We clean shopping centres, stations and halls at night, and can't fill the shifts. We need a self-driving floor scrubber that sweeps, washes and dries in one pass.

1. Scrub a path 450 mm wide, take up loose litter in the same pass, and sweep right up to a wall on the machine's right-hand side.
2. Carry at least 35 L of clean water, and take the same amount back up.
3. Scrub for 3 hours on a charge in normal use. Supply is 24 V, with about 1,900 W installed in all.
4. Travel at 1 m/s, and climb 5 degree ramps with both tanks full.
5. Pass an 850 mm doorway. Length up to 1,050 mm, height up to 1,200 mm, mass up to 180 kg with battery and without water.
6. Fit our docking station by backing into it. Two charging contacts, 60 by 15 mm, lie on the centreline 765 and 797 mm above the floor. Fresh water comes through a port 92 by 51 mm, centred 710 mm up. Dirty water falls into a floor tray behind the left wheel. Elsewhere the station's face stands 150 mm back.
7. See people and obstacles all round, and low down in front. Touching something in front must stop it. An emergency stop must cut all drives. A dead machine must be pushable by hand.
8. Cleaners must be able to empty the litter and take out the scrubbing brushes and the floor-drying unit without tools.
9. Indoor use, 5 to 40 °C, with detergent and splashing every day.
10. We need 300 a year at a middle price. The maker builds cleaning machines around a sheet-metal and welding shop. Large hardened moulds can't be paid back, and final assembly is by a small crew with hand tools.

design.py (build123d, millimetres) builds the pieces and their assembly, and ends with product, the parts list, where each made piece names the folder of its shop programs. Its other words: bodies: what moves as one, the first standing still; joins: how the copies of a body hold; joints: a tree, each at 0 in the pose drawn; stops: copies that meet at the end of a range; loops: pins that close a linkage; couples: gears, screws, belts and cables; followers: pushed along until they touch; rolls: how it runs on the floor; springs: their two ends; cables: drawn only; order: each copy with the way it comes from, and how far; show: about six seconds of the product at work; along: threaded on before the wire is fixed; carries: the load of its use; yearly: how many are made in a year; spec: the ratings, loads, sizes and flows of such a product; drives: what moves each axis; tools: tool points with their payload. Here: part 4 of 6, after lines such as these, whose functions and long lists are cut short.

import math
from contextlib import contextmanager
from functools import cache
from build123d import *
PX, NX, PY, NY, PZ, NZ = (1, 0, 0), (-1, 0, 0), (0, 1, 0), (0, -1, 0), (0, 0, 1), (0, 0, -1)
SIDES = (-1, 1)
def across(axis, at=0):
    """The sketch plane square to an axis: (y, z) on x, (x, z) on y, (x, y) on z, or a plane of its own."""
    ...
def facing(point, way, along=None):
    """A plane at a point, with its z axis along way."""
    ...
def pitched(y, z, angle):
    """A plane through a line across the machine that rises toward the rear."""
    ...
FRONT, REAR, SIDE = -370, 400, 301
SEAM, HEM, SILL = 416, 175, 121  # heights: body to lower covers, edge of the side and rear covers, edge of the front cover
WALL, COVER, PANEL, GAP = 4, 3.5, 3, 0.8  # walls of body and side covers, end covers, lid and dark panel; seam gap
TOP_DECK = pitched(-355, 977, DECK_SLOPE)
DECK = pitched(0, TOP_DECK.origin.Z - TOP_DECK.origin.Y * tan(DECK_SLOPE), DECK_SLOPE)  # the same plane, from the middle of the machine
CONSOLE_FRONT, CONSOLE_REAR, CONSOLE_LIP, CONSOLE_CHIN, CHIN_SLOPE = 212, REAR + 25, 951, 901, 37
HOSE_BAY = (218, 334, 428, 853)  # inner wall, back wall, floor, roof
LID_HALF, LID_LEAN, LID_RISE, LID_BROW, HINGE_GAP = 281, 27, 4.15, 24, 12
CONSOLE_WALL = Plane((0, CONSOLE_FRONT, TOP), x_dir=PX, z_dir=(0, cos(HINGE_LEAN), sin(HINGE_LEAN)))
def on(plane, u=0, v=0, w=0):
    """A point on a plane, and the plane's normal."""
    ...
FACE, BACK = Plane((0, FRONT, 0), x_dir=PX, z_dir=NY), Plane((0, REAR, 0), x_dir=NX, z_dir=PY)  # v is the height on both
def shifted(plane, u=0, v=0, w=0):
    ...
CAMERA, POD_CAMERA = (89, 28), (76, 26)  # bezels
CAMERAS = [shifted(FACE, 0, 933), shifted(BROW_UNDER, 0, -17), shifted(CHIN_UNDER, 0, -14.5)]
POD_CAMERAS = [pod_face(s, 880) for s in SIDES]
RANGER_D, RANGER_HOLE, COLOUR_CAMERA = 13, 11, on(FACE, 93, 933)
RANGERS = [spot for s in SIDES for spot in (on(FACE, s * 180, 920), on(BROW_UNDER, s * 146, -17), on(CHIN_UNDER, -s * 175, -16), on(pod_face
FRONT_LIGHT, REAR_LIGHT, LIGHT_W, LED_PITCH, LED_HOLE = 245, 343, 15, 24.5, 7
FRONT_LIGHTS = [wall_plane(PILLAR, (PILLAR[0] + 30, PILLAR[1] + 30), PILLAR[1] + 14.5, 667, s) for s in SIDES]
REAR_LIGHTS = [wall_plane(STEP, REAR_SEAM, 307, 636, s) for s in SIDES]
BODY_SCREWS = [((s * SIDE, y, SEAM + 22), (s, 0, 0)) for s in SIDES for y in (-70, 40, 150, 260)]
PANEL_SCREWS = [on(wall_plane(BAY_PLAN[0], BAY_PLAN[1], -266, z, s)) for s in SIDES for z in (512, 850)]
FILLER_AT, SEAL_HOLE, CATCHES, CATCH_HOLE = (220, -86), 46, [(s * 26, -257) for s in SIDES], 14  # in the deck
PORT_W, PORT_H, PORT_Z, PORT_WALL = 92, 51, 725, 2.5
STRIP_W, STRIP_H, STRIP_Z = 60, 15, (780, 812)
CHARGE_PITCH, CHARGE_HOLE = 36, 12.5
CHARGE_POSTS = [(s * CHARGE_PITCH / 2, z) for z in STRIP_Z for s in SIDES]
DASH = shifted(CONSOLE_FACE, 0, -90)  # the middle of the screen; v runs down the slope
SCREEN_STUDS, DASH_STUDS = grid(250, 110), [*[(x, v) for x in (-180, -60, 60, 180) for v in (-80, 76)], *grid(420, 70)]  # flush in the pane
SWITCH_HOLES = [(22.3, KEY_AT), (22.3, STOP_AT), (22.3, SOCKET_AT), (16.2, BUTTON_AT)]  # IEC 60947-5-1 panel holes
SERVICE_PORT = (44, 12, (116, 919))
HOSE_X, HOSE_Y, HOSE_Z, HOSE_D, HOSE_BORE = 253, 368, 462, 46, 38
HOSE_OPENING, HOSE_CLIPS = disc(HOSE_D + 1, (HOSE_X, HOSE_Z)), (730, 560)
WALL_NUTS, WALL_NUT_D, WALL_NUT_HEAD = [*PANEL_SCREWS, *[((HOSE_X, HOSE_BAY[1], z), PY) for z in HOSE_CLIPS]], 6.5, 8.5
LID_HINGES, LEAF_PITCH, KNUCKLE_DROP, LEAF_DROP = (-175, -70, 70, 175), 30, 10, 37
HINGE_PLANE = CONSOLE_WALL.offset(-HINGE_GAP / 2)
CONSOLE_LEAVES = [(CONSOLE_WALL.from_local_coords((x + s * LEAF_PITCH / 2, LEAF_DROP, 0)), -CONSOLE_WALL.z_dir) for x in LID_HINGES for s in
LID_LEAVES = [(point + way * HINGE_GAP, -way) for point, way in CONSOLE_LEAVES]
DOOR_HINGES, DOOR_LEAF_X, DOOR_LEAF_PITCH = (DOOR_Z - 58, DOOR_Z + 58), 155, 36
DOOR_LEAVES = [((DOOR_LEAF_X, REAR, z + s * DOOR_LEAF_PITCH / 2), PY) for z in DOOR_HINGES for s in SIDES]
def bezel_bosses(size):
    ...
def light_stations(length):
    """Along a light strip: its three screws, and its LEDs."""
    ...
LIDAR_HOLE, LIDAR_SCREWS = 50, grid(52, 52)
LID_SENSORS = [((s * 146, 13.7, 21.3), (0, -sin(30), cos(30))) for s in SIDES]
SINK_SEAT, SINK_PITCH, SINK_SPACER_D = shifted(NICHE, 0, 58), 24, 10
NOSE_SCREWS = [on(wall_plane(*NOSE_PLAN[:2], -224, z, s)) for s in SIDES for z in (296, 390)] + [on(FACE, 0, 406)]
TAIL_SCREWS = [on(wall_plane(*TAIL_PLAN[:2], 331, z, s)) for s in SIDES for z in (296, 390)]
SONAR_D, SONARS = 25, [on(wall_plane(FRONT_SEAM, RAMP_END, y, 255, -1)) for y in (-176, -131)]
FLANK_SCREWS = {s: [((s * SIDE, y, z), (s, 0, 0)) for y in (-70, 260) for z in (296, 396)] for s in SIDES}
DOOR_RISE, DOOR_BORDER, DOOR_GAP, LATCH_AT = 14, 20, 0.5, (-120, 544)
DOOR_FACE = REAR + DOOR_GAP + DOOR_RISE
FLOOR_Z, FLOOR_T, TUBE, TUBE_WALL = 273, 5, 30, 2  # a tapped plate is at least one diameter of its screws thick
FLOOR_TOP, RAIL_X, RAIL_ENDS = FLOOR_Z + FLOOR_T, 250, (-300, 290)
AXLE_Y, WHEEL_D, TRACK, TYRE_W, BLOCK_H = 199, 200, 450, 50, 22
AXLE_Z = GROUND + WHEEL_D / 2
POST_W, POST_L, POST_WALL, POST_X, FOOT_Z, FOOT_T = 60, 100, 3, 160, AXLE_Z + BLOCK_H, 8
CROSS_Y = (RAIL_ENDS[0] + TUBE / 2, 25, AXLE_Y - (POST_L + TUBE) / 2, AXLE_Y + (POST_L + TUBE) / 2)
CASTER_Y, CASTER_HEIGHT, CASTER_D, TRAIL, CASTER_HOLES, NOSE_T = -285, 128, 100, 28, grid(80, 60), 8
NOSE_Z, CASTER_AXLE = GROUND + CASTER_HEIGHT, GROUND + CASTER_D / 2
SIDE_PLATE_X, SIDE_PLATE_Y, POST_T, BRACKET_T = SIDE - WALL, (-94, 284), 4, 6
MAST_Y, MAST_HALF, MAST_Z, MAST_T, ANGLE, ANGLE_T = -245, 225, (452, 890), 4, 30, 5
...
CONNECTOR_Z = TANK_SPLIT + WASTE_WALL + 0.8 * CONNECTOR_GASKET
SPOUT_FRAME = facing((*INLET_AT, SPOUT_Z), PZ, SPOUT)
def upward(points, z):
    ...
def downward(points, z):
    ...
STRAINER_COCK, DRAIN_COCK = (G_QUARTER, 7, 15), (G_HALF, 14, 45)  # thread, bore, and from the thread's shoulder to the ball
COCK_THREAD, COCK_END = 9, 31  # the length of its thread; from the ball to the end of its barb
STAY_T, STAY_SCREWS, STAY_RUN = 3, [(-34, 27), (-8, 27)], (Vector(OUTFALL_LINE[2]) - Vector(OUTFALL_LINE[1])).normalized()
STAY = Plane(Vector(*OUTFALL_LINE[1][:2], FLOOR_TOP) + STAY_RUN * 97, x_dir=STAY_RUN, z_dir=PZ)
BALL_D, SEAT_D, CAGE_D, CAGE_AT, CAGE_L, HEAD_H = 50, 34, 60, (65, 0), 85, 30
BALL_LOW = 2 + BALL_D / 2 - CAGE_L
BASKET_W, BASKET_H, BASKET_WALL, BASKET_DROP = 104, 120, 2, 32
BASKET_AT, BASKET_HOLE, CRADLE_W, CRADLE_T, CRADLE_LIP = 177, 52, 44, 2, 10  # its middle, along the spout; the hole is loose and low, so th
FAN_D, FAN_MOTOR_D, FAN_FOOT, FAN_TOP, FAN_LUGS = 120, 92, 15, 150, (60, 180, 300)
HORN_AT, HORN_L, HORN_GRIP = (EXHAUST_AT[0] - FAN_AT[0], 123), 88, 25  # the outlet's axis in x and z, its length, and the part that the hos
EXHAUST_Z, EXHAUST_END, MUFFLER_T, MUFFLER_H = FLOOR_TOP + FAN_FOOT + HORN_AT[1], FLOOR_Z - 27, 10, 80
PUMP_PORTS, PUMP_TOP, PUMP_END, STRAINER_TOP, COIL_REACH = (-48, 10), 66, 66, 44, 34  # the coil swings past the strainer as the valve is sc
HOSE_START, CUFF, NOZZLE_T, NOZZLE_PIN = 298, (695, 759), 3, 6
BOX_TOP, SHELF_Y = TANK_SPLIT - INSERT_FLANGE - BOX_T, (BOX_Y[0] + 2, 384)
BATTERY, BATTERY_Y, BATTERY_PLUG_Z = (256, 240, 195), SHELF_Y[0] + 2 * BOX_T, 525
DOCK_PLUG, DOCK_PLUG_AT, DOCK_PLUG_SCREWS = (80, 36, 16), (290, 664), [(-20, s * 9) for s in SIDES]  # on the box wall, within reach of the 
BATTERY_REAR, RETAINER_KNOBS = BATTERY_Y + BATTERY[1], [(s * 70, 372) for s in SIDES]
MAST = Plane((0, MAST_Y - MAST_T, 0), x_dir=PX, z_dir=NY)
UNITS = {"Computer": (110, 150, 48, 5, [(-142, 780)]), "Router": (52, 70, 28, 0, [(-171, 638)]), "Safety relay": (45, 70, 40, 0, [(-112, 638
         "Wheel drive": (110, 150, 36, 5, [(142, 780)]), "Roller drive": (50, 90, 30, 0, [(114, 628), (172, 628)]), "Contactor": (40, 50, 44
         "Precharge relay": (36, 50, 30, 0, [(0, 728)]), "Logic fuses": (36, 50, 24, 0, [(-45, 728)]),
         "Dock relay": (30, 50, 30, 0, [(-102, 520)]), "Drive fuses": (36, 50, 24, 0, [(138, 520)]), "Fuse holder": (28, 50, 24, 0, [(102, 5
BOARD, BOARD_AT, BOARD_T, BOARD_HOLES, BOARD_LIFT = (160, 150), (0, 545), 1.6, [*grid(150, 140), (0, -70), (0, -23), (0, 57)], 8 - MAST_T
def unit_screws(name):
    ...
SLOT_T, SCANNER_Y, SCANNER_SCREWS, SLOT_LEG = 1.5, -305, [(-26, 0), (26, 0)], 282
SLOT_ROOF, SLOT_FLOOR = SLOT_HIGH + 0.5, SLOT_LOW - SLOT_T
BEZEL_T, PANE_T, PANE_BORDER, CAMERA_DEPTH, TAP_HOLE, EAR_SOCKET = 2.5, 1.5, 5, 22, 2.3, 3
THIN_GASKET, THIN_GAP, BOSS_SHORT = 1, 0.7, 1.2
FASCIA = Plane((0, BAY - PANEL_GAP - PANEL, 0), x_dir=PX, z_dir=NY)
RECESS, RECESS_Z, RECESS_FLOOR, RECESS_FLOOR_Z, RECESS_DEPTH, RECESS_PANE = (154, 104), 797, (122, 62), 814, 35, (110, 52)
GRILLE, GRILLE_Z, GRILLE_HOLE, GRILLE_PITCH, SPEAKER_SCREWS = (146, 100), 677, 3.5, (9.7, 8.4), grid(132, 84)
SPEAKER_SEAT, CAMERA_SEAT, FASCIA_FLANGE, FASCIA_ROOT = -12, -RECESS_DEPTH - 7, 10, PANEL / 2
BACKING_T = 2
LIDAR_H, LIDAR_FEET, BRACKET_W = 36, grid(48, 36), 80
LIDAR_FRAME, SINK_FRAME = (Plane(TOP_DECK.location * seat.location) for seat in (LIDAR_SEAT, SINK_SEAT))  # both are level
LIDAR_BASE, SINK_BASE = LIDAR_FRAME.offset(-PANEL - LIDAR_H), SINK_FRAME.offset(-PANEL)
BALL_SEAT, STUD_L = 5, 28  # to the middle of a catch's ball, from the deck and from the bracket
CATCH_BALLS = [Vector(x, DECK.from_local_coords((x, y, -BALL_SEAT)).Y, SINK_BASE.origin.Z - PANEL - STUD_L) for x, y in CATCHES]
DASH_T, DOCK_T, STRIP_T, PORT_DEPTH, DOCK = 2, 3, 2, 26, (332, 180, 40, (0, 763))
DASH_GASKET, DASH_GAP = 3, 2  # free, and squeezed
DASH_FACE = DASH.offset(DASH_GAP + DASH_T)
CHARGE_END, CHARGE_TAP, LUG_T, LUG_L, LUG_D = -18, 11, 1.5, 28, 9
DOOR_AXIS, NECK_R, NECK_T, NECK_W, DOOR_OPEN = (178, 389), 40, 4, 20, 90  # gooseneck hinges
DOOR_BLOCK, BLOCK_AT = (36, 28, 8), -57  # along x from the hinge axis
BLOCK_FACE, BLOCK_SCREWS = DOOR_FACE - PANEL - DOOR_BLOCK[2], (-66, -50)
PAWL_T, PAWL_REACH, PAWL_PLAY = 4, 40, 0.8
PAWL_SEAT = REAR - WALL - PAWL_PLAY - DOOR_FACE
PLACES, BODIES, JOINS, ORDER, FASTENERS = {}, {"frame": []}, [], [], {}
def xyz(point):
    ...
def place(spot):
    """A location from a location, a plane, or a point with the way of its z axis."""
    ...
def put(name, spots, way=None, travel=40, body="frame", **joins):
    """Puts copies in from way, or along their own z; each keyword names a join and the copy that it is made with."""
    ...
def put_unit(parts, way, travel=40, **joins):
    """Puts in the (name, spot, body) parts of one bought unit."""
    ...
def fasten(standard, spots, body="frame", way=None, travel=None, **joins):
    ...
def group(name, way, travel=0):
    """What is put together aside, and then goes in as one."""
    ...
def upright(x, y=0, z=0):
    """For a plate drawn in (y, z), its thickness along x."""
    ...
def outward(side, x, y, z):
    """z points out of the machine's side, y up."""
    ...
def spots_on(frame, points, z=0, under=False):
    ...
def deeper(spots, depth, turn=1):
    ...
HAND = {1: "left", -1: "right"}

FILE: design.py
# Set screws, shoulder screws, spring rods and the screws of wheels, deck, brushes, pump and fan go in with threadlocker, which is not listed as a join

# the chassis is MIG welded in a jig, then powder coated
floor = put("Floor plate", Pos(0, 0, FLOOR_Z))
rails = put("Rail", [((s * RAIL_X, RAIL_ENDS[0], FLOOR_Z - TUBE / 2), PY) for s in SIDES], NZ, weld=floor)
members = put("Cross member", [((TUBE / 2 - RAIL_X, y, FLOOR_Z - TUBE / 2), PX) for y in CROSS_Y], NZ, weld=[floor, *rails])
for s in SIDES:
    post = put("Wheel post", Pos(s * POST_X, AXLE_Y, FOOT_Z + FOOT_T), NZ, weld=[floor, *members[2:]])
    put("Wheel foot", Pos(s * POST_X, AXLE_Y, FOOT_Z), NZ, weld=post)
cheeks = put("Nose cheek", [upright(x) for x in (-FORK - CHEEK_T, FORK)], NZ, weld=[floor, members[0]])
put("Tail cheek", [upright(x) for x in (-FORK - CHEEK_T, FORK)], NZ, weld=[floor, members[2]])
nose = put("Caster plate", Pos(0, 0, NOSE_Z), NZ, weld=cheeks)
put("Stop tab", [facing((s * BUFFER_X, NOSE_Y[0] + NOSE_T, BUMPER_Z), NY) for s in SIDES], NZ, weld=nose)
for name, (y, _) in (("Deck stand", DECK_EYE), ("Squeegee stand", SQUEEGEE_EYE)):
    put(name, [upright(x, y, FLOOR_TOP) for x in (-STAND_X - CHEEK_T, STAND_X)], PZ, weld=floor)
put("Side plate", [Pos(0, sum(SIDE_PLATE_Y) / 2, 0) * Rot(0, 0, 90 - 90 * s) for s in SIDES], PZ, 60, weld=floor)
put("Cover post", [facing(Vector(p.X, p.Y, FLOOR_TOP) - way * (COVER + POST_T), way, PZ) for p, way in NOSE_SCREWS[:4:2] + TAIL_SCREWS[::2]], PZ, weld=floor)
for s in SIDES:
    put(f"{HAND[s].title()} mast post", Pos(s * MAST_HALF, MAST_Y, FLOOR_TOP), PZ, weld=floor)
put("Grommet", [Pos(*p, FLOOR_TOP) for p in CABLE_HOLES], snap=floor)
put("Hose grommet", [Pos(*p, FLOOR_TOP) for p in (RISER_AT, EXHAUST_AT)], snap=floor)


COCKS = {}


def put_cock(name, size, frame, shut=False):
    """Its handle is on the frame's x axis."""
    ball = facing(on(frame, w=size[2])[0], frame.x_dir, frame.y_dir if shut else frame.z_dir)
    COCKS[name.lower()] = ball, put_unit([(name, frame, "frame"), (f"{name} handle", ball, name.lower())], frame.z_dir, 20)


def tank_feet(spots, tank):
    for spot in spots:
        put_unit([("Insert boss", spot, "frame"), ("Tank insert", spot, "frame")], NZ, 30, weld=tank)  # spin welded


def floats(spots, tank):
    for spot in spots:
        put("Float switch", spot, travel=90, press=put("Float seal", spot, press=tank))


with group("clean tank", PZ, 640):
    tank = clean_tank = put("Clean tank", Pos())
    tank_feet(downward(CLEAN_BOLTS, CLEAN_LOW), tank)
    put("Water spigot", CLEAN_OUTLET, weld=tank)  # spin welded, like the bosses
    put("Tank boss", TANK_BOSSES, weld=tank)
    floats(FLOATS[:2], tank)
    seal = put("Pipe seal", Pos(*FILLER_AT, CLEAN_TOP), press=tank)
    filler = put("Filler pipe", Pos(*FILLER_AT, FILLER_Z[0]), press=seal)
    put("Filler cap", Pos(*FILLER_AT, FILLER_Z[1]), press=filler)
    put("Overflow pipe", Pos(*OVERFLOW_AT, FLOOR_TOP), NZ, 410, press=put("Pipe seal", downward([OVERFLOW_AT], CLEAN_LOW)[0], press=tank))
    put("Fill valve", facing(Vector(CLEAN_INLET[0]) + Vector(0, BOSS_L, 0), PY, NX))
put("Tank washer", downward(CLEAN_BOLTS, FLOOR_Z), travel=12)
fasten("ISO4762 M8x20", downward(CLEAN_BOLTS, FLOOR_Z - TANK_WASHER[2]))
put_cock("Drain cock", DRAIN_COCK, facing((*CLEAN_DRAIN, CLEAN_LOW - BOSS_L), NZ), shut=True)


def strut_frame(eye, lean):
    return pitched(*eye, lean).location * Rot(0, 0, 180)


def lift_arms(name, pivot, eye, lean):
    """The two arms with their bushes; the lower one carries the trunnion and its spring rod."""
    strut, arms = strut_frame(eye, lean), {}
    for level, z, stations in (("lower", pivot[1], (0, TRUNNION_AT, ARM)), ("upper", pivot[1] + ARM_GAP, (0, ARM))):
        with group(f"{name} {level} arm", PZ if level == "lower" else Plane(strut).z_dir, 160):
            arm = put("Lift arm", Pos(0, pivot[0], z), body=f"{name} {level} arm")
            put("Bush", [outward(s, ARM_HALF, pivot[0] + y, z) for s in SIDES for y in stations], travel=10, body=f"{name} {level} arm", press=arm)
            if level == "lower":
                arms["trunnion"] = put("Trunnion", strut * Pos(0, 0, -STRUT), NZ, body=f"{name} trunnion")
                put("Rod bush", strut * Pos(0, 0, SEAT - TRUNNION), travel=30, body=f"{name} trunnion", press=arms["trunnion"])
                put("Trunnion screw", [outward(s, TRUNNION_HALF + TRUNNION_SHOULDER, pivot[0] + TRUNNION_AT, z) for s in SIDES], body=f"{name} trunnion")
                arms["spring"] = put("Lift spring", strut * Pos(0, 0, SEAT), body=f"{name} trunnion")
                arms["spring rod"] = put("Spring rod", strut, travel=150, body=f"{name} rod")
                arms["washer"] = fasten("ISO7089 M8", strut * Pos(0, 0, SEAT - TRUNNION) * Rot(180, 0, 0), f"{name} rod")
                fasten("ISO10511 M8", strut * Pos(0, 0, SEAT - TRUNNION - 1.6) * Rot(180, 0, 0), f"{name} rod")
    return arms


def pin_through(name, half, points, body="frame"):
    for y, z in points:
        put(name, ((0, y, z), PX), PX, 2 * half + PIN_END + 0.25, body)
        fasten("DIN6799 8", [facing((s * (half + PIN_PLAY), y, z), (s, 0, 0), PZ) for s in SIDES], body, NZ)


def lift_actuator(name, pivot, eye, lean):
    strut = strut_frame(eye, lean)
    pin_through("Link pin", GRIP / 2, pin_holes(pivot))
    parts = put_unit([("Actuator", strut, f"{name} actuator"), ("Actuator rod", strut, f"{name} rod")], Plane(strut).z_dir, 220)
    put("Eye spacer", [outward(s, LUG / 2 + 0.25, *eye) for s in SIDES], PZ)
    pin_through("Eye pin", EYE_GRIP / 2, [eye])
    return parts


def cartridge(frame, name, shaft, body):
    """A stub shaft in two bearings. Each is pressed on by its inner ring: the first before the housing slides over it, the second as it slides into the housing."""
    def bearing(z, travel, stub):
        outer, inner = put_unit([("Bearing outer ring", frame.offset(z), "deck"), ("Bearing inner ring", frame.offset(z), body)], frame.z_dir, travel)
        JOINS.append([inner, stub, "press"])

    with group(name, frame.z_dir, 75):
        stub = put(shaft, frame, body=body)
        bearing(BEARINGS[0], 70, stub)
        put("Bearing housing", frame, travel=70, body="deck")
        bearing(BEARINGS[1], 40, stub)
        fasten("DIN6799 9", frame.offset(SHAFT_CLIP), body, -frame.x_dir)
    fasten("ISO7380 M4x8", spots_on(frame, CARTRIDGE_SCREWS, 4), "deck")


TOGGLE_PARTS = {}


def deck_front(hood):
    shroud = put("Shroud", Pos(), NY, body="deck", weld=hood)
    put("Shroud cap", Pos(*SHROUD_AT, SHROUD_Z[1]), body="deck", weld=[hood, shroud])
    apron = put("Apron", Pos(), NY, body="deck", weld=[hood, shroud])
    for name, wall, hangers, (strip, strip_at), (rubber, rubber_at) in (
            ("shroud", shroud, SHROUD_HANGERS, ("Skirt carrier", Pos()), ("Shroud skirt", Pos())),
            ("apron", apron, WING_HANGERS, ("Flap carrier", WING.offset(-CARRIER_FACE - HOOD_T)), ("Flap", WING.offset(-CARRIER_FACE - HOOD_T - RUBBER_T)))):
        toggle = TOGGLES[name]
        for plane in hangers:
            put("Hanger pin", (plane.origin, -plane.z_dir), plane.z_dir, 12, "deck", press=wall)
        with group(f"{name} skirt", NZ, 45):
            carrier = put(strip, strip_at, body="deck")
            put("Catch pin", toggle.offset(-CARRIER_FACE - HOOD_T), -toggle.z_dir, 20, "deck", press=carrier)
            put(rubber, rubber_at, -toggle.z_dir, 20, "deck", glue=carrier)  # bonded: strip and rubber are changed as one
        TOGGLE_PARTS[name] = put_unit([("Toggle base", toggle, "deck"), ("Toggle lever", toggle, f"{name} lever"), ("Toggle bail", toggle, f"{name} bail")], [(0, 0, -1.5), toggle.z_dir * 30])
        fasten("ISO7380 M3x6", spots_on(toggle, TOGGLE_SCREWS, TOGGLE_T), "deck")


ROLLERS = {"front roller": (ROLLER_Y[0], DRIVE_SIDES[0]), "rear roller": (ROLLER_Y[1], DRIVE_SIDES[1])}
BELT_DRIVES = {}

with group("deck", NZ, 260):
    hood = put("Hood", Pos(), body="deck")  # TIG welded, like the hopper
    with group("spray bar", NZ, 100):  # the nipple is welded all round on the bench, so the water crosses no lap
        bar = put("Spray bar", Pos(0, *SPRAY_AT), body="deck", weld=hood)
        put("Spray nipple", Pos(SPRAY_INLET, SPRAY_AT[0], HOOD_TOP - HOOD_T), body="deck", weld=bar)
    put("Left deck end", upright(HOOD_HALF), PX, body="deck", weld=[hood, bar])
    put("Right deck end", upright(-END_FACE), NX, body="deck", weld=[hood, bar])
    put("Tower", Pos(0, DECK_PIVOT[0] + ARM, HOOD_TOP), body="deck", weld=hood)
    deck_front(hood)
    for name, (y, s) in ROLLERS.items():
        driven, idle, motor = outward(s, END_FACE, y, ROLLER_Z), outward(-s, END_FACE, y, ROLLER_Z), outward(s, END_FACE, y, MOTOR_Z)
        cartridge(driven, f"{name} drive stub", "Roller shaft", name)
        put("Roller brush", outward(s, 0, y, ROLLER_Z), idle.z_dir, 480, name)
        with group(f"{name} idler", idle.z_dir, 75):
            put("Idler door", idle, body="deck")
            cartridge(idle.offset(END_T), f"{name} idler stub", "Idler shaft", name)
        put("Knob M5x10", spots_on(idle, DOOR_KNOBS, END_T), body="deck")
        parts = put_unit([("Roller motor", motor.offset(-END_T), "deck"), ("Motor shaft", motor, f"{name} motor")], [-motor.z_dir * 34, Vector(0, 0, 160)])
        fasten("ISO4762 M5x12", spots_on(motor, MOTOR_SCREWS), "deck")
        for pulley_name, size, frame, body in (("Roller pulley", BIG_PULLEY, driven, name), ("Motor pulley", SMALL_PULLEY, motor, f"{name} motor")):
            parts.append(put(pulley_name, frame, body=body))
            fasten("ISO4026 M5x6", (frame.from_local_coords((PULLEY_BORE[size] / 2 + 5, 0, PULLEY_SET_Z[size])), frame.x_dir), body)
        BELT_DRIVES[name] = [*parts, put("Belt", driven, body="deck")]
        put("Belt guard", driven, body="deck")
        fasten("ISO4762 M4x50", spots_on(driven, GUARD_SCREWS, GUARD_DEPTH), "deck")
    deck_parts = lift_arms("deck", DECK_PIVOT, DECK_EYE, DECK_LEAN)
    pin_through("Link pin", GRIP / 2, pin_holes((DECK_PIVOT[0] + ARM, DECK_PIVOT[1])), "deck")
    with group("hopper", NX, 490):
        trough = put("Hopper", Pos(), body="deck")
        wall = put("Hopper wall", across("y", HOPPER_Y[0] + HOPPER_T), PZ, body="deck", weld=trough)
        end = put("Hopper end", upright(HOOD_HALF - 3), PX, body="deck", weld=[trough, wall])
        put("Hopper peg", upright(HOOD_HALF - 3, *TONGUE), PX, body="deck", weld=end)
        put("Hopper face", upright(-END_FACE - 2), NX, body="deck", weld=[trough, wall])
    put("Knob M5x8", outward(-1, END_FACE + 2, *HOPPER_KNOB), body="deck")
deck_actuator = lift_actuator("deck", DECK_PIVOT, DECK_EYE, DECK_LEAN)

TOWER_Z, ROLL_FACE = BEAM_TOP + YOKE_T + THRUST_T, facing((0, SWING_Y + ROLL_Y, BEAM_TOP + ROLL_Z), PY)
with group("squeegee lift", NZ, 260):
    put("Tower", Pos(0, SWING_Y, TOWER_Z), body="squeegee carrier")
    stop_screw = fasten("ISO4762 M8x16", ((STOP_RADIUS, SWING_Y, TOWER_Z), NZ), "squeegee carrier")
    fasten("ISO10511 M8", Pos(STOP_RADIUS, SWING_Y, TOWER_Z + CHEEK_T), "squeegee carrier")
    with group("swing link", NZ, 40):
        swing_link = put("Swing link", Pos(0, SWING_Y, BEAM_TOP), body="squeegee link")
        put("Thrust washer", upward([(0, SWING_Y)], BEAM_TOP + YOKE_T) + downward([(0, SWING_Y)], BEAM_TOP), body="squeegee link", press=swing_link)
    put("Swing pin", Pos(0, SWING_Y, TOWER_Z - SWING_GRIP), NZ, body="squeegee carrier")
    fasten("ISO10511 M10", Pos(0, SWING_Y, TOWER_Z + CHEEK_T), "squeegee carrier")
    roll_screw = fasten("ISO4762 M8x16", shifted(ROLL_FACE, STOP_RADIUS), "squeegee link")
    fasten("ISO10511 M8", spots_on(ROLL_FACE, [(STOP_RADIUS, 0)], -YOKE_T, True), "squeegee link")
    with group("yoke", PY, 40):
        yoke = put("Yoke", Pos(0, SWING_Y, BEAM_TOP), body="squeegee")
        put("Thrust washer", [*spots_on(ROLL_FACE, [(0, 0)], THRUST_T, True), ROLL_FACE.offset(THRUST_T + YOKE_T)], body="squeegee", press=yoke)
    put("Swing pin", spots_on(ROLL_FACE, [(0, 0)], SWING_GRIP, True), PY, body="squeegee link")
    fasten("ISO10511 M10", spots_on(ROLL_FACE, [(0, 0)], -YOKE_T, True), "squeegee link")
    squeegee_parts = lift_arms("squeegee", SQUEEGEE_PIVOT, SQUEEGEE_EYE, 0)
    pin_through("Link pin", GRIP / 2, pin_holes((SWING_Y, SQUEEGEE_PIVOT[1])), "squeegee carrier")
squeegee_actuator = lift_actuator("squeegee", SQUEEGEE_PIVOT, SQUEEGEE_EYE, 0)

WHEELS = {}
for s in SIDES:
    axle = Pos(s * POST_X, AXLE_Y, AXLE_Z)
    put("Axle block", axle * Rot(180, 0, 0), NZ)
    hub, name = outward(s, TRACK / 2, AXLE_Y, AXLE_Z), f"{HAND[s]} wheel"
    WHEELS[name] = put_unit([("Wheel stator", hub, "frame"), ("Wheel hub", hub, name), ("Tyre", hub, name)], NZ, 210)
    put("Axle block", axle, NZ)
    fasten("ISO4762 M8x55", spots_on(axle, AXLE_BOLTS, -BLOCK_H, True))
caster = Pos(0, CASTER_Y, NOSE_Z)
caster_parts = put_unit([("Caster top", caster, "frame"), ("Caster fork", caster, "caster"), ("Caster wheels", outward(1, 0, CASTER_Y + TRAIL, CASTER_AXLE), "caster wheels"),
                         ("Caster nut", outward(1, FORK_HALF, CASTER_Y + TRAIL, CASTER_AXLE), "caster")], NZ, 140)
fasten("ISO7380 M8x12", spots_on(caster, CASTER_HOLES, -4, True))  # low heads: the fork swivels 3.7 under them
put("Safety scanner", SAFETY, [(0, 0, 2), (0, -180, 0)])
fasten("ISO4762 M4x12", spots_on(SAFETY, SAFETY_SCREWS, -NOSE_T, True))

for at in [(s * GUIDE_X, SWITCH_Y) for s in SIDES]:
    put("Bumper switch", downward([at], SWITCH_FACE), NZ, 60)
    put("Panel nut M12", upward([at], NOSE_Z + NOSE_T) + downward([at], NOSE_Z))
buffers = put("Bumper buffer", [((s * BUFFER_X, NOSE_Y[0], BUMPER_Z), NY) for s in SIDES])
guides = put("Bumper guide", [Pos(s * GUIDE_X, sum(GUIDE_Y) / 2, 0) for s in SIDES], NZ)
fasten("ISO4762 M5x50", downward(NOSE_GUIDE_SCREWS, GUIDE_LOW))
with group("bumper", NY, 200):
    bumper = put("Bumper", Pos(0, 0, BUMPER_Z), body="bumper")
    put("Bumper rod", [((s * GUIDE_X, ROD_ROOT, BUMPER_Z), PY) for s in SIDES], body="bumper", weld=bumper)
    put("Bumper plug", [((s * BUMPER_HALF, BUMPER_END, BUMPER_Z), PY) for s in SIDES], body="bumper", press=bumper)
    bumper_springs = put("Bumper spring", [((s * GUIDE_X, ROD_ROOT + 4, BUMPER_Z), PY) for s in SIDES], travel=130, body="bumper")
bumper_clips = fasten("DIN6799 9", [facing((s * GUIDE_X, GUIDE_Y[1], BUMPER_Z), PY, PZ) for s in SIDES], "bumper", NZ)

SIDE_BRUSHES, BRUSH_STOPS, BRUSH_LOCKS = {}, {}, {}
for s, base, frame in zip(SIDES, BRUSH_BASES, BRUSH_FRAMES):
    name, down = f"{HAND[s]} brush", -Plane(frame).z_dir
    put("Brush bracket", base, NZ, 220)
    fasten("ISO4762 M5x12", spots_on(base, BRACKET_SCREWS, FLOOR_Z - BRACKET_T - BRUSH_Z, True))
    SIDE_BRUSHES[name] = put_unit([("Brush gearmotor", frame * Pos(0, 0, GEARBOX_Z), "frame"), ("Brush shaft", frame, name)], [-down * 54, Plane(base).y_dir * -60])
    fasten("ISO4762 M4x12", spots_on(frame, GEARBOX_SCREWS, GEARBOX_Z - BRACKET_T, True))
    with group(f"{name} hub", down, 45):
        hub = put("Brush hub", frame, body=f"{name} head")
        lock = fasten("ISO4026 M6x10", frame * place(((0, BRUSH_HEX / 2 + 10, HUB_SET_Z), PY)), f"{name} head")
    washer = fasten("ISO7089 M5", spots_on(frame, [(0, 0)], SHAFT_END, True)[0], name)
    fasten("ISO7380 M5x10", spots_on(frame, [(0, 0)], SHAFT_END - 1, True), name)
    BRUSH_LOCKS[name] = [lock, SIDE_BRUSHES[name][1]]
    BRUSH_STOPS[name] = {0: [hub, SIDE_BRUSHES[name][1]], BRUSH_DROP: [hub, washer]}

STRAINER, SOLENOID = (Vector(PUMP_AT[0] + x, PUMP_AT[1], FLOOR_TOP + PUMP_TOP) for x in PUMP_PORTS)
with group("pump", PZ, 640):
    put("Pump", Pos(*PUMP_AT, FLOOR_TOP))
    put("Strainer", Pos(STRAINER))
    put("Solenoid valve", Pos(SOLENOID))
    put_cock("Strainer cock", STRAINER_COCK, facing(STRAINER + Vector(0, 0, STRAINER_TOP), PZ, NX))
fasten("ISO4762 M5x12", upward(around(PUMP_AT, PUMP_SCREWS), FLOOR_TOP + 7))

with group("battery box", PZ, 440):
    walls = put("Box wall", [Pos(0, sum(BOX_Y) / 2, 0) * Rot(0, 0, 90 - 90 * s) for s in SIDES])
    shelf = put("Shelf", Pos(), PY, 300, weld=walls)
    fasten("CLINCH M5", downward(RETAINER_KNOBS, SHELF_Z), press=shelf)
    put("Box front", across("y", BOX_Y[0]), weld=[*walls, put("Box top", Pos(0, 0, BOX_TOP), weld=walls)])
    dock_plug = facing((BOX_X + BOX_T, *DOCK_PLUG_AT), PX)
    put("Dock plug", dock_plug)
    fasten("ISO4762 M3x20", spots_on(dock_plug, DOCK_PLUG_SCREWS, DOCK_PLUG[2]))
fasten("ISO4762 M5x8", upward(BOX_BOLTS, FLOOR_TOP + BOX_T))
put("Fan mount", upward(around(FAN_AT, FAN_MOUNTS), FLOOR_TOP))
with group("fan", [(0, 0, 40), (8, 0, 0), (0, 0, 180)]):
    fan = put("Fan", Pos(*FAN_AT, FLOOR_TOP + FAN_FOOT))
    band = put("Hose band", facing((EXHAUST_AT[0], FAN_AT[1] + HORN_L - HORN_GRIP + 8, EXHAUST_Z), PY, NX))
    elbow = put("Exhaust elbow", Pos(), PY, press=fan, clamp=band)
fasten("ISO4762 M5x10", upward(around(FAN_AT, FAN_MOUNTS), FLOOR_TOP + FAN_FOOT + 3), travel=220)
put("Muffler", Pos(*EXHAUST_AT, FLOOR_Z - 2 - MUFFLER_H), NZ, 30, glue=elbow)
with group("outfall", PZ, 440):
    stay = put("Outfall stay", STAY)
    outfall = put("Outfall pipe", Pos(), PZ, weld=stay)
fasten("ISO4762 M5x8", spots_on(STAY, STAY_SCREWS, STAY_T))
valve = put("Drain valve", Pos(*DRAIN_AT, FLOOR_TOP))
fasten("ISO4762 M5x10", upward(around(DRAIN_AT, DRAIN_SCREWS), FLOOR_TOP + 4))
put("Drain spout", ((*DRAIN_AT, FLOOR_Z - 5), NZ), glue=valve)
# The band's screw slants down and outward: a straight driver reaches it under the body's edge while the side cover is off.
band = put("Hose band", facing((HOSE_X, HOSE_START + 6, HOSE_Z), PY, (1, 0, -1)))

put("Tank pad", upward(TANK_PADS, CLEAN_TOP - PAD_SEAT), rests=clean_tank)
SHUT_OFF = facing((*FAN_AT, STANDPIPE_TOP), PZ, SPOUT)
with group("waste tank", PZ, 360):
    tank = put("Waste tank", Pos())
    tank_feet(downward(WASTE_BOLTS, TANK_SPLIT), tank)
    put("Drain spigot", downward([SUMP_AT], TANK_SPLIT), weld=tank)  # spin welded
    floats(FLOATS[2:], tank)
    seals = put("Pipe seal", downward([FAN_AT, OUTFALL_AT], TANK_SPLIT), press=tank)
    JOINS.append([outfall, seals[1], "press"])
    with group("inlet", [(0, 0, 41), (42, -184, 0), (0, 0, 320)]):
        inlet = put("Inlet pipe", Pos())
        cradle = put("Basket cradle", SPOUT_FRAME, NZ, weld=inlet)
        put("Tank connector", Pos(*INLET_AT, CONNECTOR_Z), NZ, 60, weld=inlet)
        put("Connector gasket", Pos(*INLET_AT, CONNECTOR_Z - CONNECTOR_GASKET), NZ, 60)
    put("Backnut", downward([INLET_AT], TANK_SPLIT))
    standpipe = put("Standpipe", Pos(*FAN_AT, TANK_SPLIT - STUB), NZ, 290, press=seals[0])
    shut_off = put_unit([("Fan screen", SHUT_OFF, "frame"), ("Float ball", shifted(SHUT_OFF, *CAGE_AT, BALL_LOW), "float ball")], [(0, 0, 13), SPOUT * 120, (0, 0, 180)], press=standpipe)
    put("Basket", shifted(SPOUT_FRAME, BASKET_AT, 0, BASKET_DROP), [(0, 0, CRADLE_LIP + 1), SPOUT * 110, (0, 0, 190)], rests=cradle)
    for spot in spots_on(ROOF, HATCH_KNOBS):
        put_unit([("Well nut", spot, "frame"), ("Well nut core", spot, "frame")], ROOF.z_dir, 30, press=tank)
    put("Hatch gasket", ROOF)
    put("Hatch", ROOF.offset(WELL_FLANGE))
    put("Knob M6x30", spots_on(ROOF, HATCH_KNOBS, WELL_FLANGE + HATCH_T))
put("Tank washer", downward(WASTE_BOLTS, BOX_TOP), travel=12)
fasten("ISO4762 M8x20", downward(WASTE_BOLTS, BOX_TOP - TANK_WASHER[2]))
put("Battery", Pos(0, BATTERY_Y, SHELF_Z + BOX_T), PY, 300, rests=shelf)  # shut in by the shelf's lip, the box's walls and the retainer
put("Retainer", Pos(), PY)
put("Knob M5x8", upward(RETAINER_KNOBS, SHELF_Z + BOX_T + 2))

with group("mast plate", NY, 100):
    mast = put("Mast plate", MAST.offset(-MAST_T))
    fasten("STANDOFF M3x8", spots_on(MAST, around(BOARD_AT, BOARD_HOLES), -MAST_T), way=PY, press=mast)
    put("Control board", shifted(MAST, *BOARD_AT, BOARD_LIFT))
    fasten("ISO7380 M3x6", spots_on(MAST, around(BOARD_AT, BOARD_HOLES), BOARD_LIFT + BOARD_T))
    for name, unit in UNITS.items():
        put(name, [shifted(MAST, *at) for at in unit[4]])
    fasten("ISO7380 M4x6", spots_on(MAST, [p for name, unit in UNITS.items() for at in unit[4] for p in around(at, unit_screws(name))], 2))
fasten("ISO7380 M5x10", spots_on(MAST, MAST_SCREWS))
scanner = Pos(0, SCANNER_Y, SLOT_ROOF + SLOT_T)
with group("lidar slot", NY, 130):
    roof = put("Slot roof", Pos())
    post = put("Nose post", Pos(), weld=roof)  # spot welded
    fasten("CLINCH M4", deeper(NOSE_SCREWS[-1:], COVER + 2, -1), press=post)
    put_unit([("Scanner", scanner, "frame"), ("Scanner window", scanner, "frame")], PZ)
    fasten("ISO7380 M3x6", spots_on(scanner, SCANNER_SCREWS, -SLOT_T, True))
put("Slot floor", Pos(), NY, 130)
fasten("ISO7380 M5x8", [((x, MAST_Y - 2 * SLOT_T, z), NY) for x, z in SLOT_SCREWS])


def from_inside(plane):
    """The way of what is fitted to the inside of the body: off its wall, toward the middle, and out below."""
    return [plane.z_dir * -20, Vector(-plane.origin.X, -plane.origin.Y, 0) * 0.5, Vector(0, 0, -700)]


def stud_nuts(points):
    fasten("ISO7089 M3", spots_on(DASH, points, -WALL, True))
    fasten("ISO10511 M3", spots_on(DASH, points, -WALL - 0.5, True))


DOOR_FRAMES = [Pos(*DOOR_AXIS, z) for z in DOOR_HINGES]
LID_FRAMES = [shifted(HINGE_PLANE, x, KNUCKLE_DROP) for x in LID_HINGES]
LUGS = [facing((CHARGE_PITCH / 2, REAR + DOCK_T + CHARGE_END, z), NY) for z in STRIP_Z]
LATCH = facing((LATCH_AT[0], DOOR_FACE, LATCH_AT[1]), PY, NX)

with group("body", PZ, 720):
    body = put("Body", Pos())
    cameras = [("Camera", "Depth camera", "Camera pane", CAMERA, plane) for plane in CAMERAS[::-1]]
    for kind, unit, pane, size, plane in cameras + [("Pod", "Pod lamp", "Lamp pane", POD_CAMERA, POD_CAMERAS[0]), ("Pod", "Pod camera", "Pod pane", POD_CAMERA, POD_CAMERAS[1])]:
        put(f"{kind} gasket", plane)
        frame = put(f"{kind} bezel", plane.offset(THIN_GAP))
        put(pane, plane.offset(THIN_GAP + BEZEL_T - PANE_T), glue=frame)
        put(unit, plane.offset(-WALL), from_inside(plane))
        fasten("TAPPING 2.9x9.5", spots_on(plane, [(u, 0) for u in bezel_bosses(size)], -WALL - 5, True), way=from_inside(plane))
    put("Deck seal", DECK, snap=body)
    put("Front seal", Pos(), NY, snap=body)
    put("Catch socket", spots_on(DECK, CATCHES), snap=body)
    put("Wall nut", WALL_NUTS, snap=body)
    put("Ranger", RANGERS, snap=body)
    put("Colour camera", COLOUR_CAMERA, snap=body)
    for end, length, planes in (("Front", FRONT_LIGHT, FRONT_LIGHTS), ("Rear", REAR_LIGHT, REAR_LIGHTS)):
        for plane in planes:
            put(f"{end} lens gasket", plane)
            put(f"{end} lens", plane.offset(THIN_GAP))
            put(f"{end} light board", plane.offset(-WALL - BOARD_T), -plane.z_dir, 10)
            fasten("TAPPING 2.2x6.5", spots_on(plane, [(u, 0) for u in light_stations(length)[0]], -WALL - BOARD_T, True))
    put("Service port", ((SERVICE_PORT[2][0], CONSOLE_REAR, SERVICE_PORT[2][1]), PY), snap=body)
    with group("dock panel", PY, 70):
        panel = put("Dock panel", BACK)
        put("Dock port", shifted(BACK, 0, PORT_Z), NY, glue=panel)
        put("Dock coupling", shifted(BACK, 0, PORT_Z, -PORT_DEPTH), NY)
        put("Panel nut M16", shifted(BACK, 0, PORT_Z, PORT_WALL - PORT_DEPTH))
    for z in STRIP_Z:
        with group(f"strip at {z}", PY, 30):
            strip = put("Charge strip", shifted(BACK, 0, z, DOCK_T))
            put("Charge post", spots_on(BACK, [p for p in CHARGE_POSTS if p[1] == z], DOCK_T), NY, solder=strip)
    fasten("ISO7089 M12", spots_on(BACK, CHARGE_POSTS, -WALL, True))
    put("Panel nut M12", spots_on(BACK, CHARGE_POSTS, -WALL - 2.5, True), travel=20)
    put("Ring lug", LUGS, travel=10)
    fasten("ISO7089 M6", [lug.offset(LUG_T) for lug in LUGS])
    fasten("ISO4762 M6x12", [lug.offset(LUG_T + 1.6) for lug in LUGS])
    door_hinges = [put_unit([("Door hinge leaf", frame, "frame"), ("Door hinge neck", frame, "door")], from_inside(Plane(frame.position, z_dir=PY))) for frame in DOOR_FRAMES]
    fasten("ISO10642 M4x10", DOOR_LEAVES)
    with group("door", PY, 60):
        door = put("Door", Pos(), body="door")
        put("Door block", [((DOOR_AXIS[0] + BLOCK_AT, BLOCK_FACE, z), PY) for z in DOOR_HINGES], NY, body="door", glue=door)
        latch_parts = put_unit([("Latch", LATCH, "door"), ("Latch handle", LATCH, "latch")], PY)
        put("Panel nut M22", spots_on(LATCH, [(0, 0)], -PANEL, True), body="door")
    fasten("TAPPING 3.5x9.5", [((DOOR_AXIS[0] + x, BLOCK_FACE - 2.5, z), NY) for x in BLOCK_SCREWS for z in DOOR_HINGES], "door")
    put("Pawl", LATCH.offset(PAWL_SEAT - PAWL_T), NY, body="latch")
    fasten("ISO7380 M5x8", spots_on(LATCH, [(0, 0)], PAWL_SEAT - PAWL_T, True), "latch")
    with group("lid", -CONSOLE_WALL.y_dir, 80):
        lid = put("Lid", TOP_DECK, body="lid")
        with group("lidar", NZ, 100):
            put("Lidar bracket", Pos(), body="lid")
            put("Catch stud", [Pos(p) for p in CATCH_BALLS], NZ, body="lid")
            fasten("ISO7380 M4x10", upward([(p.X, p.Y) for p in CATCH_BALLS], SINK_BASE.origin.Z), "lid")
            put_unit([("Lidar", LIDAR_FRAME, "lid"), ("Lidar dome", LIDAR_FRAME, "lid")], PZ)
            fasten("ISO7380 M3x8", spots_on(LIDAR_BASE, LIDAR_FEET, -PANEL, True), "lid")
        fasten("ISO10642 M4x10", spots_on(LIDAR_FRAME, LIDAR_SCREWS), "lid")
        sink_feet = [(s * SINK_PITCH / 2, 0) for s in SIDES]
        put("Sink spacer", spots_on(SINK_BASE, sink_feet), body="lid")
        put("Heat sink", SINK_FRAME, body="lid")
        fasten("ISO7380 M3x12", spots_on(SINK_BASE, sink_feet, -PANEL, True), "lid")
        put("Lid sensor", [TOP_DECK.location * place(spot) for spot in LID_SENSORS], body="lid", glue=lid)
        lid_hinges = [put_unit([("Lid hinge leaf", frame, "frame"), ("Lid hinge arm", frame, "lid")], PY) for frame in LID_FRAMES]
        put("Hinge backing", shifted(CONSOLE_WALL, 0, LEAF_DROP, -HINGE_GAP - PANEL - BACKING_T), [-CONSOLE_WALL.z_dir * 10, (0, 0, -60)], body="lid")
        fasten("ISO7380 M4x10", deeper(LID_LEAVES, PANEL + BACKING_T, -1), "lid")
    put("Hinge backing", shifted(CONSOLE_WALL, 0, LEAF_DROP, WALL), travel=10)
    fasten("ISO7380 M4x10", deeper(CONSOLE_LEAVES, WALL + BACKING_T, -1))
    dash = [shifted(DASH_FACE, *at) for _, at in SWITCH_HOLES]
    with group("console", DASH.z_dir, 60):
        panel = put("Console panel", DASH.offset(DASH_GAP))
        fasten("STUD M3x16", spots_on(DASH_FACE, DASH_STUDS + SCREEN_STUDS, 0, True), way=DASH.z_dir, press=panel)
        put("Console gasket", DASH, -DASH.z_dir)
        put("Screen", DASH, -DASH.z_dir)
        stud_nuts(SCREEN_STUDS)
        key_parts = put_unit([("Key switch", dash[0], "frame"), ("Key", dash[0], "key")], DASH.z_dir, 60)
        stop_parts = put_unit([("Stop button", dash[1], "frame"), ("Stop button head", dash[1], "stop button")], DASH.z_dir, 60)
        put("Socket", dash[2])
        put("Start button", dash[3])
        for plane, name in zip(dash, ["Panel nut M22"] * 3 + ["Panel nut M16"]):
            put(name, spots_on(plane, [(0, 0)], -DASH_T, True), travel=45)
    stud_nuts(DASH_STUDS)
    clips = put("Hose clip", [((HOSE_X, HOSE_BAY[1], z), PY) for z in HOSE_CLIPS])
    fasten("ISO7380 M4x12", [((HOSE_X, HOSE_BAY[1] + 5, z), PY) for z in HOSE_CLIPS])
fasten("ISO10642 M4x8", BODY_SCREWS)
# With the lid open, the filler's seal is pushed down the pipe into the deck until its flange seats.
put("Pipe seal", Pos(*FILLER_AT, on(DECK, 0, FILLER_AT[1], 1)[0].Z), travel=80, press=[body, filler])
hose_parts = put_unit([("Drain hose", Pos(), "frame"), ("Hose plug", Pos(HOSE_X, HOSE_Y, CUFF[1]), "hose plug")], PY, 110, press=outfall)
JOINS.extend([hose_parts[0], other, "clamp"] for other in (band, *clips))

with group("front panel", NY, 130):
    panel = put("Front panel", Pos())
    fascia = put("Fascia", FASCIA, PY, glue=panel)
    put("Recess pane", shifted(FASCIA, 0, RECESS_FLOOR_Z, -RECESS_DEPTH - PANE_T), glue=fascia)
    put("Grille", shifted(FASCIA, 0, GRILLE_Z, -PANE_T), glue=fascia)
    put("Depth camera", shifted(FASCIA, 0, RECESS_FLOOR_Z, CAMERA_SEAT), PY)
    put("Speaker", shifted(FASCIA, 0, GRILLE_Z, SPEAKER_SEAT), PY)
    fasten("TAPPING 2.9x9.5", spots_on(FASCIA, [(u, RECESS_FLOOR_Z) for u in bezel_bosses(CAMERA)], CAMERA_SEAT - 5, True))
    fasten("TAPPING 2.9x9.5", spots_on(FASCIA, around((0, GRILLE_Z), SPEAKER_SCREWS), SPEAKER_SEAT - 2, True))
fasten("ISO7380 M4x10", deeper(PANEL_SCREWS, -PANEL))

skirts = [put("Skirt", Pos(0, SKIRT_Y, 0) * Rot(0, 0, 90 - 90 * s), [(0, 0, -4), (s * 60, 0, 0)]) for s in SIDES]
fasten("ISO4762 M5x8", downward(SKIRT_SCREWS, FLOOR_Z - 1.5))
put("Skirt buffer", ((-298, SKIRT_Y - 60, SILL + 6), PX), NX, glue=skirts[0])
for s in SIDES:
    with group(f"{HAND[s]} cover", (s, 0, 0), 50):
        cover = put(f"{HAND[s].title()} cover", Pos())
        put("Sonar", SONARS if s < 0 else [], snap=cover)
    fasten("ISO10642 M4x8", FLANK_SCREWS[s])
put("Front cover", Pos(), NY, 180)
put("Rear cover", Pos(), [(0, 0, -100), (0, 100, 0)])
fasten("ISO10642 M4x8", NOSE_SCREWS + TAIL_SCREWS)
for s, frame in zip(SIDES, BRUSH_FRAMES):
    put("Side brush", frame, -Plane(frame).z_dir, body=f"{HAND[s]} brush head")
    fasten("ISO4762 M5x20", spots_on(frame, BRUSH_SCREWS, -BRUSH_PLATE[1], True), f"{HAND[s]} brush head")

BLADE_BEND = 5  # the wheels are set on their stems, so that the blades give this much
SUPPORT_Z = BLADE_LOW + BLADE_BEND + SUPPORT_D / 2
SUPPORTS = {s: Vector(s * CASTOR_X, beam_middle(CASTOR_X)[1] + SUPPORT_BACK, SUPPORT_Z) for s in SIDES}
with group("squeegee", [(0, 0, -2), (0, 200, 0)]):
    beam = put("Beam", Pos(), body="squeegee")
    neck = put("Neck", Pos(*beam_middle(0), BEAM_TOP), body="squeegee", glue=beam)
    with group("rear strap", PY, 40):
        strap = put("Rear band", Pos(), body="squeegee")
        put("Band stud", deeper([blade_spot(x, True, REAR_BLADE) for x in BLADE_SCREWS], 0, -1), body="squeegee", weld=strap)  # by capacitor discharge, which leaves the outer face unmarked
        put("Rear blade", Pos(), NY, body="squeegee")
    put("Front blade", Pos(), NY, body="squeegee")
    put("Front band", Pos(), NY, body="squeegee")
    fasten("ISO4762 M4x45", [blade_spot(x, False, FRONT_BLADE + BAND_T) for x in BLADE_SCREWS], "squeegee")
    for s in SIDES:
        put("Tab spacer", [Pos(*beam_middle(x), BEAM_TOP) for x in TAB_SCREWS if x * s > 0], body="squeegee")
        put("Support tab", Pos(*beam_middle(s * CASTOR_X), TAB_Z + TAB_T * (s < 0)) * Rot(0, 90 - 90 * s, 0), PZ, body="squeegee")
        put_unit([("Support fork", Pos(SUPPORTS[s]), "squeegee"), ("Support wheel", (SUPPORTS[s], PX), f"{HAND[s]} support wheel")], NZ, 70)
        fasten("ISO4032 M8", Pos(SUPPORTS[s].X, SUPPORTS[s].Y, TAB_Z + TAB_T), "squeegee", travel=60)
        axle = Pos(*beam_middle(s * GUIDE_ROLLER_X), 0)
        put("Roller spacer", axle * Pos(0, 0, BEAM_TOP), body="squeegee")
        put("Guide roller", axle * Pos(0, 0, GUIDE_ROLLER_Z[0]), body=f"{HAND[s]} guide roller")
        put("Roller screw", axle * Pos(0, 0, BEAM_TOP + ROLLER_SHOULDER), body="squeegee")
    fasten("ISO4762 M5x25", upward(map(beam_middle, TAB_SCREWS), TAB_Z + TAB_T), "squeegee")
put("Knob M8x16", upward([beam_middle(s * KNOB_X) for s in SIDES], BEAM_TOP + YOKE_T), travel=20, body="squeegee")
put("Neck elbow", Pos(*beam_middle(0), NECK_TOP), [(0, 0, 15), (0, 100, 0)], body="squeegee", press=neck)


# ---------------------------------------------------------------- what each piece is
GREY, DARK, BLACK, FRAME_BLACK = "#5c5e63 plastic", "#2e2e2e plastic", "#141414 plastic", "#1c1c1e paint"
MADE = [
    ("HDPE", GREY, "Body"),
    ("HDPE", "#dcdcd4 plastic", "Clean tank"),
    ("HDPE", "#4a4d52 plastic", "Waste tank"),
    ("ABS", "#5c5e63 paint", "Lid, Front cover, Rear cover, Left cover, Right cover"),
    ("aluminium 5052-H32", "#5c5e63 paint", "Console panel"),
    ("ABS", DARK, "Front panel, Fascia, Door, Dock panel, Door block"),
    ("ABS", BLACK, "Dock port"),
    ("PP", DARK, "Belt guard, Basket"),
    ("PA12", BLACK, "Camera bezel, Pod bezel"),
    ("acrylic", "#0b0b0d plastic", "Camera pane, Pod pane, Recess pane"),
    ("acrylic", "#f0f0ea plastic", "Lamp pane"),
    ("PC", "#cfe4fb plastic", "Front lens"),
    ("PC", "#ff8fae plastic", "Rear lens"),
    ("acrylic", "clear", "Hatch"),
    ("acetal (POM)", BLACK, "Bumper guide, Thrust washer, Eye spacer"),
    ("acetal (POM)", "#505256 plastic", "Guide roller"),
    ("rubber NR", "black rubber", "Front blade, Shroud skirt"),
    ("rubber NR", "#55575b plastic", "Rear blade, Flap"),
    ("foam", "#303030 plastic", "Muffler, Hatch gasket, Tank pad, Console gasket, Camera gasket, Pod gasket, Front lens gasket, Rear lens gasket"),
    ("mild steel S235", FRAME_BLACK, "Floor plate, Rail, Cross member, Wheel post, Wheel foot, Nose cheek, Tail cheek, Caster plate, Stop tab, Deck stand, Squeegee stand, Side plate, Cover post, "
                                     "Left mast post, Right mast post, Bumper, Bumper rod, Brush bracket, Lift arm, Swing link, Yoke, Support tab, Box wall, Box top, Box front, Shelf, Retainer, Axle block"),
    ("steel DC01", "#4c4e53 paint", "Skirt, Slot roof, Slot floor, Nose post"),
    ("steel DC01", "#2e2e2e paint", "Grille"),
    ("mild steel S235", "zinc steel", "Mast plate, Trunnion, Pawl"),
    ("stainless steel 304", "stainless steel", "Link pin, Eye pin, Spring rod, Swing pin, Roller shaft, Idler shaft, Roller spacer, Lift spring, Bumper spring, "
                                               "Inlet pipe, Basket cradle, Outfall pipe, Outfall stay, Standpipe, Filler pipe, Overflow pipe, Hinge backing"),
    ("stainless steel 304", FRAME_BLACK, "Hood, Shroud, Shroud cap, Apron, Skirt carrier, Flap carrier, Spray bar, Spray nipple, Left deck end, Right deck end, Tower, Idler door, Hopper, Hopper wall, Hopper end, Hopper peg, Hopper face, Front band"),
    ("stainless steel 304", "#55575b paint", "Rear band"),
    ("aluminium 6061-T6", "aluminium", "Bearing housing, Roller pulley, Motor pulley, Neck"),
    ("aluminium 6061-T6", FRAME_BLACK, "Brush hub"),
    ("aluminium 5052-H32", "aluminium", "Lidar bracket"),
    ("aluminium 6063-T6", "aluminium", "Heat sink"),
    ("aluminium A356", FRAME_BLACK, "Beam"),
    ("copper", "nickel", "Charge strip"),
    ("brass C360", "nickel", "Charge post"),
    ("FR4", "green plastic", "Control board, Front light board, Rear light board"),
]
SAME_SHAPE = {"Lamp pane": "Pod pane"}
FINE = {12: 1, 16: 1, 22: 1, G_QUARTER: 1.337, G_HALF: 1.814, G_TANK: 2.309}  # the threads of panel switches, and pipe threads


def threads(d, start, end, points=((0, 0),), male=False, frame=Plane.XY):
    pitch = {3: 0.5, 4: 0.7, 5: 0.8, 6: 1, 8: 1.25, 10: 1.5, **FINE}[d]
    return [{"male": male, "d": d, "pitch": pitch, "from": xyz(frame.from_local_coords((*p, start))), "to": xyz(frame.from_local_coords((*p, end)))} for p in points]


def bought(what, finish, material, grams, tapped=None, **more):
    return {"bought": what, "finish": finish, "material": material, "grams": grams, **({"threads": tapped} if tapped else {}), **more}


STEEL, ALU, RUBBER = "mild steel S235", "aluminium 6061-T6", "rubber EPDM"
HUB_MOTOR, CASTER = "hub servo motor 200 x 50, 24 V 250 W, 15 N m, with encoder and spring brake with hand release", "twin-wheel swivel castor 100, polyurethane, 150 kg"
GEARMOTOR, ACTUATOR = "worm gear motor 24 V 30 W, 120 rpm, 1.5 N m, hexagon shaft 8", "linear actuator 24 V 36 W, 750 N, stroke 50, self-locking, with potentiometer, IP65"
BRUSHLESS, SUPPORT = "brushless motor 80 mm, 24 V 400 W, 2000 rpm, IP65", "stem castor 38, rigid, M8"
TORQUE_HINGE, GOOSENECK, CAM_LATCH = "torque hinge 50, 1.7 N m", "concealed gooseneck hinge, 90 degrees", "quarter-turn latch with detent, M22"
SCANNER, LIDAR = "2D lidar 270 degrees, 12 V 3 W, Ethernet", "3D lidar 360 x 59 degrees, 12 V 6.5 W, Ethernet"
WELL_NUT, SHUT_OFF_VALVE, DRAIN_HOSE = "well nut M6, EPDM", "push-on ball-float shut-off 38 with demister cage", "drain hose 38 with moulded elbow and twist-shut nozzle"
INSERT_BOSS, TOGGLE_LATCH = "blind spin-weld boss 28, HDPE, with a flanged brass insert M8", "toggle latch 56 x 28 with wire bail, stainless"
SMALL_COCK, LARGE_COCK = "mini ball valve G1/4 with hose barb", "long-neck ball valve G1/2 with hose barb"
KEY_SWITCH, STOP_BUTTON = "key switch 22 mm, 24 V 3 A", "emergency stop button 22 mm, two NC contacts, 24 V 3 A"
BOUGHT = {
    "Wheel stator": bought(HUB_MOTOR, "steel", STEEL, 3600), "Wheel hub": bought(HUB_MOTOR, FRAME_BLACK, ALU, 2400), "Tyre": bought(HUB_MOTOR, "#26262a plastic", "TPU", 550),
    "Caster top": bought(CASTER, FRAME_BLACK, STEEL, 430), "Caster fork": bought(CASTER, FRAME_BLACK, STEEL, 620), "Caster wheels": bought(CASTER, BLACK, "PA6", 450),
    "Caster nut": bought(CASTER, "zinc steel", STEEL, 20),
    "Brush gearmotor": bought(GEARMOTOR, "#26262a paint", ALU, 560, threads(4, 0, 10, GEARBOX_SCREWS)), "Brush shaft": bought(GEARMOTOR, "stainless steel", "stainless steel 304", 40, threads(5, SHAFT_END, SHAFT_END + 12)),
    "Side brush": bought("side brush 265, 24 nylon tufts", "#2a2a2a plastic", "PP", 160),
    "Actuator": bought(ACTUATOR, "#3a3c40 paint", ALU, 850), "Actuator rod": bought(ACTUATOR, "stainless steel", "stainless steel 304", 150, threads(8, ROD_END, ROD_END + 18)),
    "Roller motor": bought(BRUSHLESS, FRAME_BLACK, ALU, 2400, threads(5, 0, -14, MOTOR_SCREWS)), "Motor shaft": bought(BRUSHLESS, "steel", STEEL, 80),
    "Roller brush": bought("roller brush 90 x 450, nylon on a PP core", "#1a1a1a plastic", "PP", 950),
    "Toggle base": bought(TOGGLE_LATCH, "#3a3c40 paint", "stainless steel 304", 18), "Toggle lever": bought(TOGGLE_LATCH, "stainless steel", "stainless steel 304", 7),
    "Toggle bail": bought(TOGGLE_LATCH, "stainless steel", "stainless steel 304", 1.5),
    "Hanger pin": bought("self-clinching keyhole pin 4 x 2.4, knurled, hardened for stainless sheet", "stainless steel", "stainless steel 420", 1.2),
    "Catch pin": bought("self-clinching keyhole pin 4 x 10, knurled, hardened for stainless sheet", "stainless steel", "stainless steel 420", 2),
    "Band stud": bought("weld stud with internal thread ISO 13918 IT M4, 6 x 10", "stainless steel", "stainless steel 304", 1.5, threads(4, BAND_STUD[1], BAND_STUD[1] - BAND_STUD[2])),
    "Belt": bought("elastic multi-rib belt 8 PJ 302", "black rubber", RUBBER, 23),
    "Bearing outer ring": {"bought": "BEARING 6001"}, "Bearing inner ring": {"bought": "BEARING 6001"},  # stainless, clearance C3, with two lip seals
    "Bush": bought("flanged polymer bush 10 x 12 x 4", "#d8c98c plastic", "PA6", 1), "Rod bush": bought("polymer sleeve bush 10 x 12 x 20", "#d8c98c plastic", "PA6", 1),
    "Trunnion screw": bought("shoulder screw 10 x 4.5, M8", "stainless steel", "stainless steel 304", 14, threads(8, -TRUNNION_SHOULDER, -TRUNNION_SHOULDER - 12, male=True)),
    "Roller screw": bought("shoulder screw ISO 7379 8 x 25, M6", "stainless steel", "stainless steel 304", 16, threads(6, -ROLLER_SHOULDER, -ROLLER_SHOULDER - 11, male=True)),
    "Support fork": bought(SUPPORT, FRAME_BLACK, STEEL, 65, threads(8, 86, 26, male=True)), "Support wheel": bought(SUPPORT, "#26262a plastic", "TPU", 22),
    "Tab spacer": bought("spacer 13 x 5.3 x 12", "black anodised aluminium", ALU, 3.6),
    "Neck elbow": bought("hose cuff elbow 38", BLACK, "TPE", 45),
    "Bumper plug": bought("tube end plug 20", BLACK, "TPE", 4),
    "Bumper buffer": bought("polyurethane buffer 25 x 25, 80 Shore A, stud M6", BLACK, "TPU", 22, threads(6, 0, -BUFFER_STUD, male=True)),
    "Bumper switch": bought("flush inductive proximity switch M12, 24 V, PNP, normally closed, 4 mm, IP67", "nickel", "brass C360", 28, threads(12, -1, -SWITCH_L, male=True)),
    "Skirt buffer": {"bought": "FOOT 10x5"},
    "Grommet": bought("grommet 38 x 33", "black rubber", RUBBER, 5), "Hose grommet": bought("grommet 50 x 45", "black rubber", RUBBER, 7),
    "Pipe seal": bought("pipe-to-tank seal 38, EPDM", "black rubber", RUBBER, 9), "Float seal": bought("pipe-to-tank seal 16, EPDM", "black rubber", RUBBER, 3),
    "Well nut": bought(WELL_NUT, "black rubber", RUBBER, 3), "Well nut core": bought(WELL_NUT, "brass", "brass C360", 2, threads(6, *WELL_CORE)),

    "Insert boss": bought(INSERT_BOSS, "#dcdcd4 plastic", "HDPE", 10), "Tank insert": bought(INSERT_BOSS, "brass", "brass C360", 24, threads(8, INSERT_FLANGE, INSERT_FLANGE - INSERT_THREAD)),
    "Tank washer": bought("heavy washer DIN 6340 8.4 x 23 x 4", "stainless steel", "stainless steel 304", 11),
    "Deck seal": bought("edge seal with hollow bulb 15 x 20, EPDM sponge, joined to a ring", "black rubber", "foam", 170),
    "Front seal": bought("edge seal with soft lip 4, EPDM sponge, joined to a ring", "black rubber", RUBBER, 60),
    "Catch stud": bought("ball stud 8 x 28 with hexagon, tapped M4", "stainless steel", "stainless steel 304", 14, threads(4, STUD_L, STUD_L - 9)),
    "Catch socket": bought("closed snap socket for a ball of 8, 10 N", "black rubber", RUBBER, 2),
    "Sink spacer": bought("spacer 10 x 3.2 x 3", "aluminium", ALU, 0.6),
    "Wall nut": bought("snap-in panel nut M4, countersunk", BLACK, "PA6", 0.4, threads(4, -0.1, -9)),
    "Water spigot": bought("spin-weld hose barb 10", "#dcdcd4 plastic", "HDPE", 4), "Drain spigot": bought("spin-weld hose barb 25", BLACK, "HDPE", 7),
    "Tank boss": bought("spin-weld boss G1/2", "#dcdcd4 plastic", "HDPE", 7, threads(G_HALF, BOSS_L, -TANK_WALL)),
    "Tank connector": bought("weld-on tank connector G1 1/2 for tube 38", "stainless steel", "stainless steel 304", 185, threads(G_TANK, 0, -CONNECTOR_L, male=True)),
    "Connector gasket": bought("flat gasket 48 x 66 x 2, EPDM", "black rubber", RUBBER, 4), "Backnut": bought("backnut G1 1/2", "stainless steel", "stainless steel 304", 90, threads(G_TANK, 0, 9)),
    "Float switch": bought("side-entry float switch 24 V 0.5 A", "white plastic", "PP", 20),
    "Filler cap": bought("pipe plug 38 with pull tab", "#1f5fbf plastic", "TPE", 15),
    "Fan screen": bought(SHUT_OFF_VALVE, "white plastic", "TPE", 70), "Float ball": bought(SHUT_OFF_VALVE, "#e2b400 plastic", "PP", 8),
    "Fan": bought("brushless bypass vacuum fan 120, tangential outlet 38, 24 V 400 W, with its driver on CAN", "zinc steel", STEEL, 1900),
    "Exhaust elbow": bought("hose elbow 38, 90 degrees, EPDM", "black rubber", RUBBER, 150),
    "Fan mount": bought("rubber bobbin 15 x 15, M5", "black rubber", STEEL, 8, threads(5, 0, -8, male=True) + threads(5, FAN_FOOT, FAN_FOOT - 8)),
    "Pump": bought("diaphragm pump 24 V 20 W, 2 l/min, G1/4", BLACK, "PA6", 600, threads(13, PUMP_TOP, PUMP_TOP - 10, [(x, 0) for x in PUMP_PORTS])),
    "Strainer": bought("bowl strainer G1/4, 50 mesh", "white plastic", "PP", 45, threads(13, 0, -9, male=True) + threads(13, STRAINER_TOP, STRAINER_TOP - 10)),
    "Strainer cock": bought(SMALL_COCK, "nickel", "brass C360", 55, threads(G_QUARTER, 0, -COCK_THREAD, male=True)), "Strainer cock handle": bought(SMALL_COCK, "#1f5fbf plastic", "PA6", 8),
    "Drain cock": bought(LARGE_COCK, "nickel", "brass C360", 190, threads(G_HALF, 0, -COCK_THREAD, male=True)), "Drain cock handle": bought(LARGE_COCK, "#1f5fbf plastic", "PA6", 20),
    "Solenoid valve": bought("solenoid valve G1/4, 24 V 5 W, normally shut", "brass", "brass C360", 130, threads(13, 0, -9, male=True)),
    "Fill valve": bought("solenoid valve G1/2 with hose barb 10, 24 V 5 W, normally shut", "white plastic", "PP", 100, threads(G_HALF, 0, -BOSS_L, male=True)),
    "Drain valve": bought("motorised ball valve 25, 24 V 5 W, two-wire, normally shut by capacitor return", "#1f5fbf plastic", "PVC", 420),
    "Drain spout": bought("PVC pipe 32 x 140", "#2e2e2e plastic", "PVC", 37),
    "Dock coupling": bought("self-sealing water coupling with elbow barb 10", BLACK, "acetal (POM)", 14, threads(16, 0, 12, male=True)),
    "Drain hose": bought(DRAIN_HOSE, "#3a3b3f plastic", RUBBER, 230), "Hose plug": bought(DRAIN_HOSE, "#4c4e53 plastic", "PP", 15),
    "Hose band": bought("worm-drive hose clip 40-60", "stainless steel", "stainless steel 304", 22),
    "Hose clip": bought("spring pipe clip 46", "#b8babd plastic", "PP", 9),
    "Battery": bought("LiFePO4 battery 24 V 80 Ah with BMS, fuse, thermistors and CAN", "#23364f paint", STEEL, 20000),
    "Ring lug": bought("tinned copper ring lug 16 mm2, M6", "tin", "copper", 9),
    "Dock plug": bought("two-pole battery connector SB50, mated pair", "#b3261e plastic", "PC", 70),
    "Computer": bought("fanless navigation computer with IMU, 12 V 30 W", "#2b2d31 paint", ALU, 1100),
    "Router": bought("4G and Wi-Fi router with Ethernet switch, 12 V 5 W", "aluminium", ALU, 150),
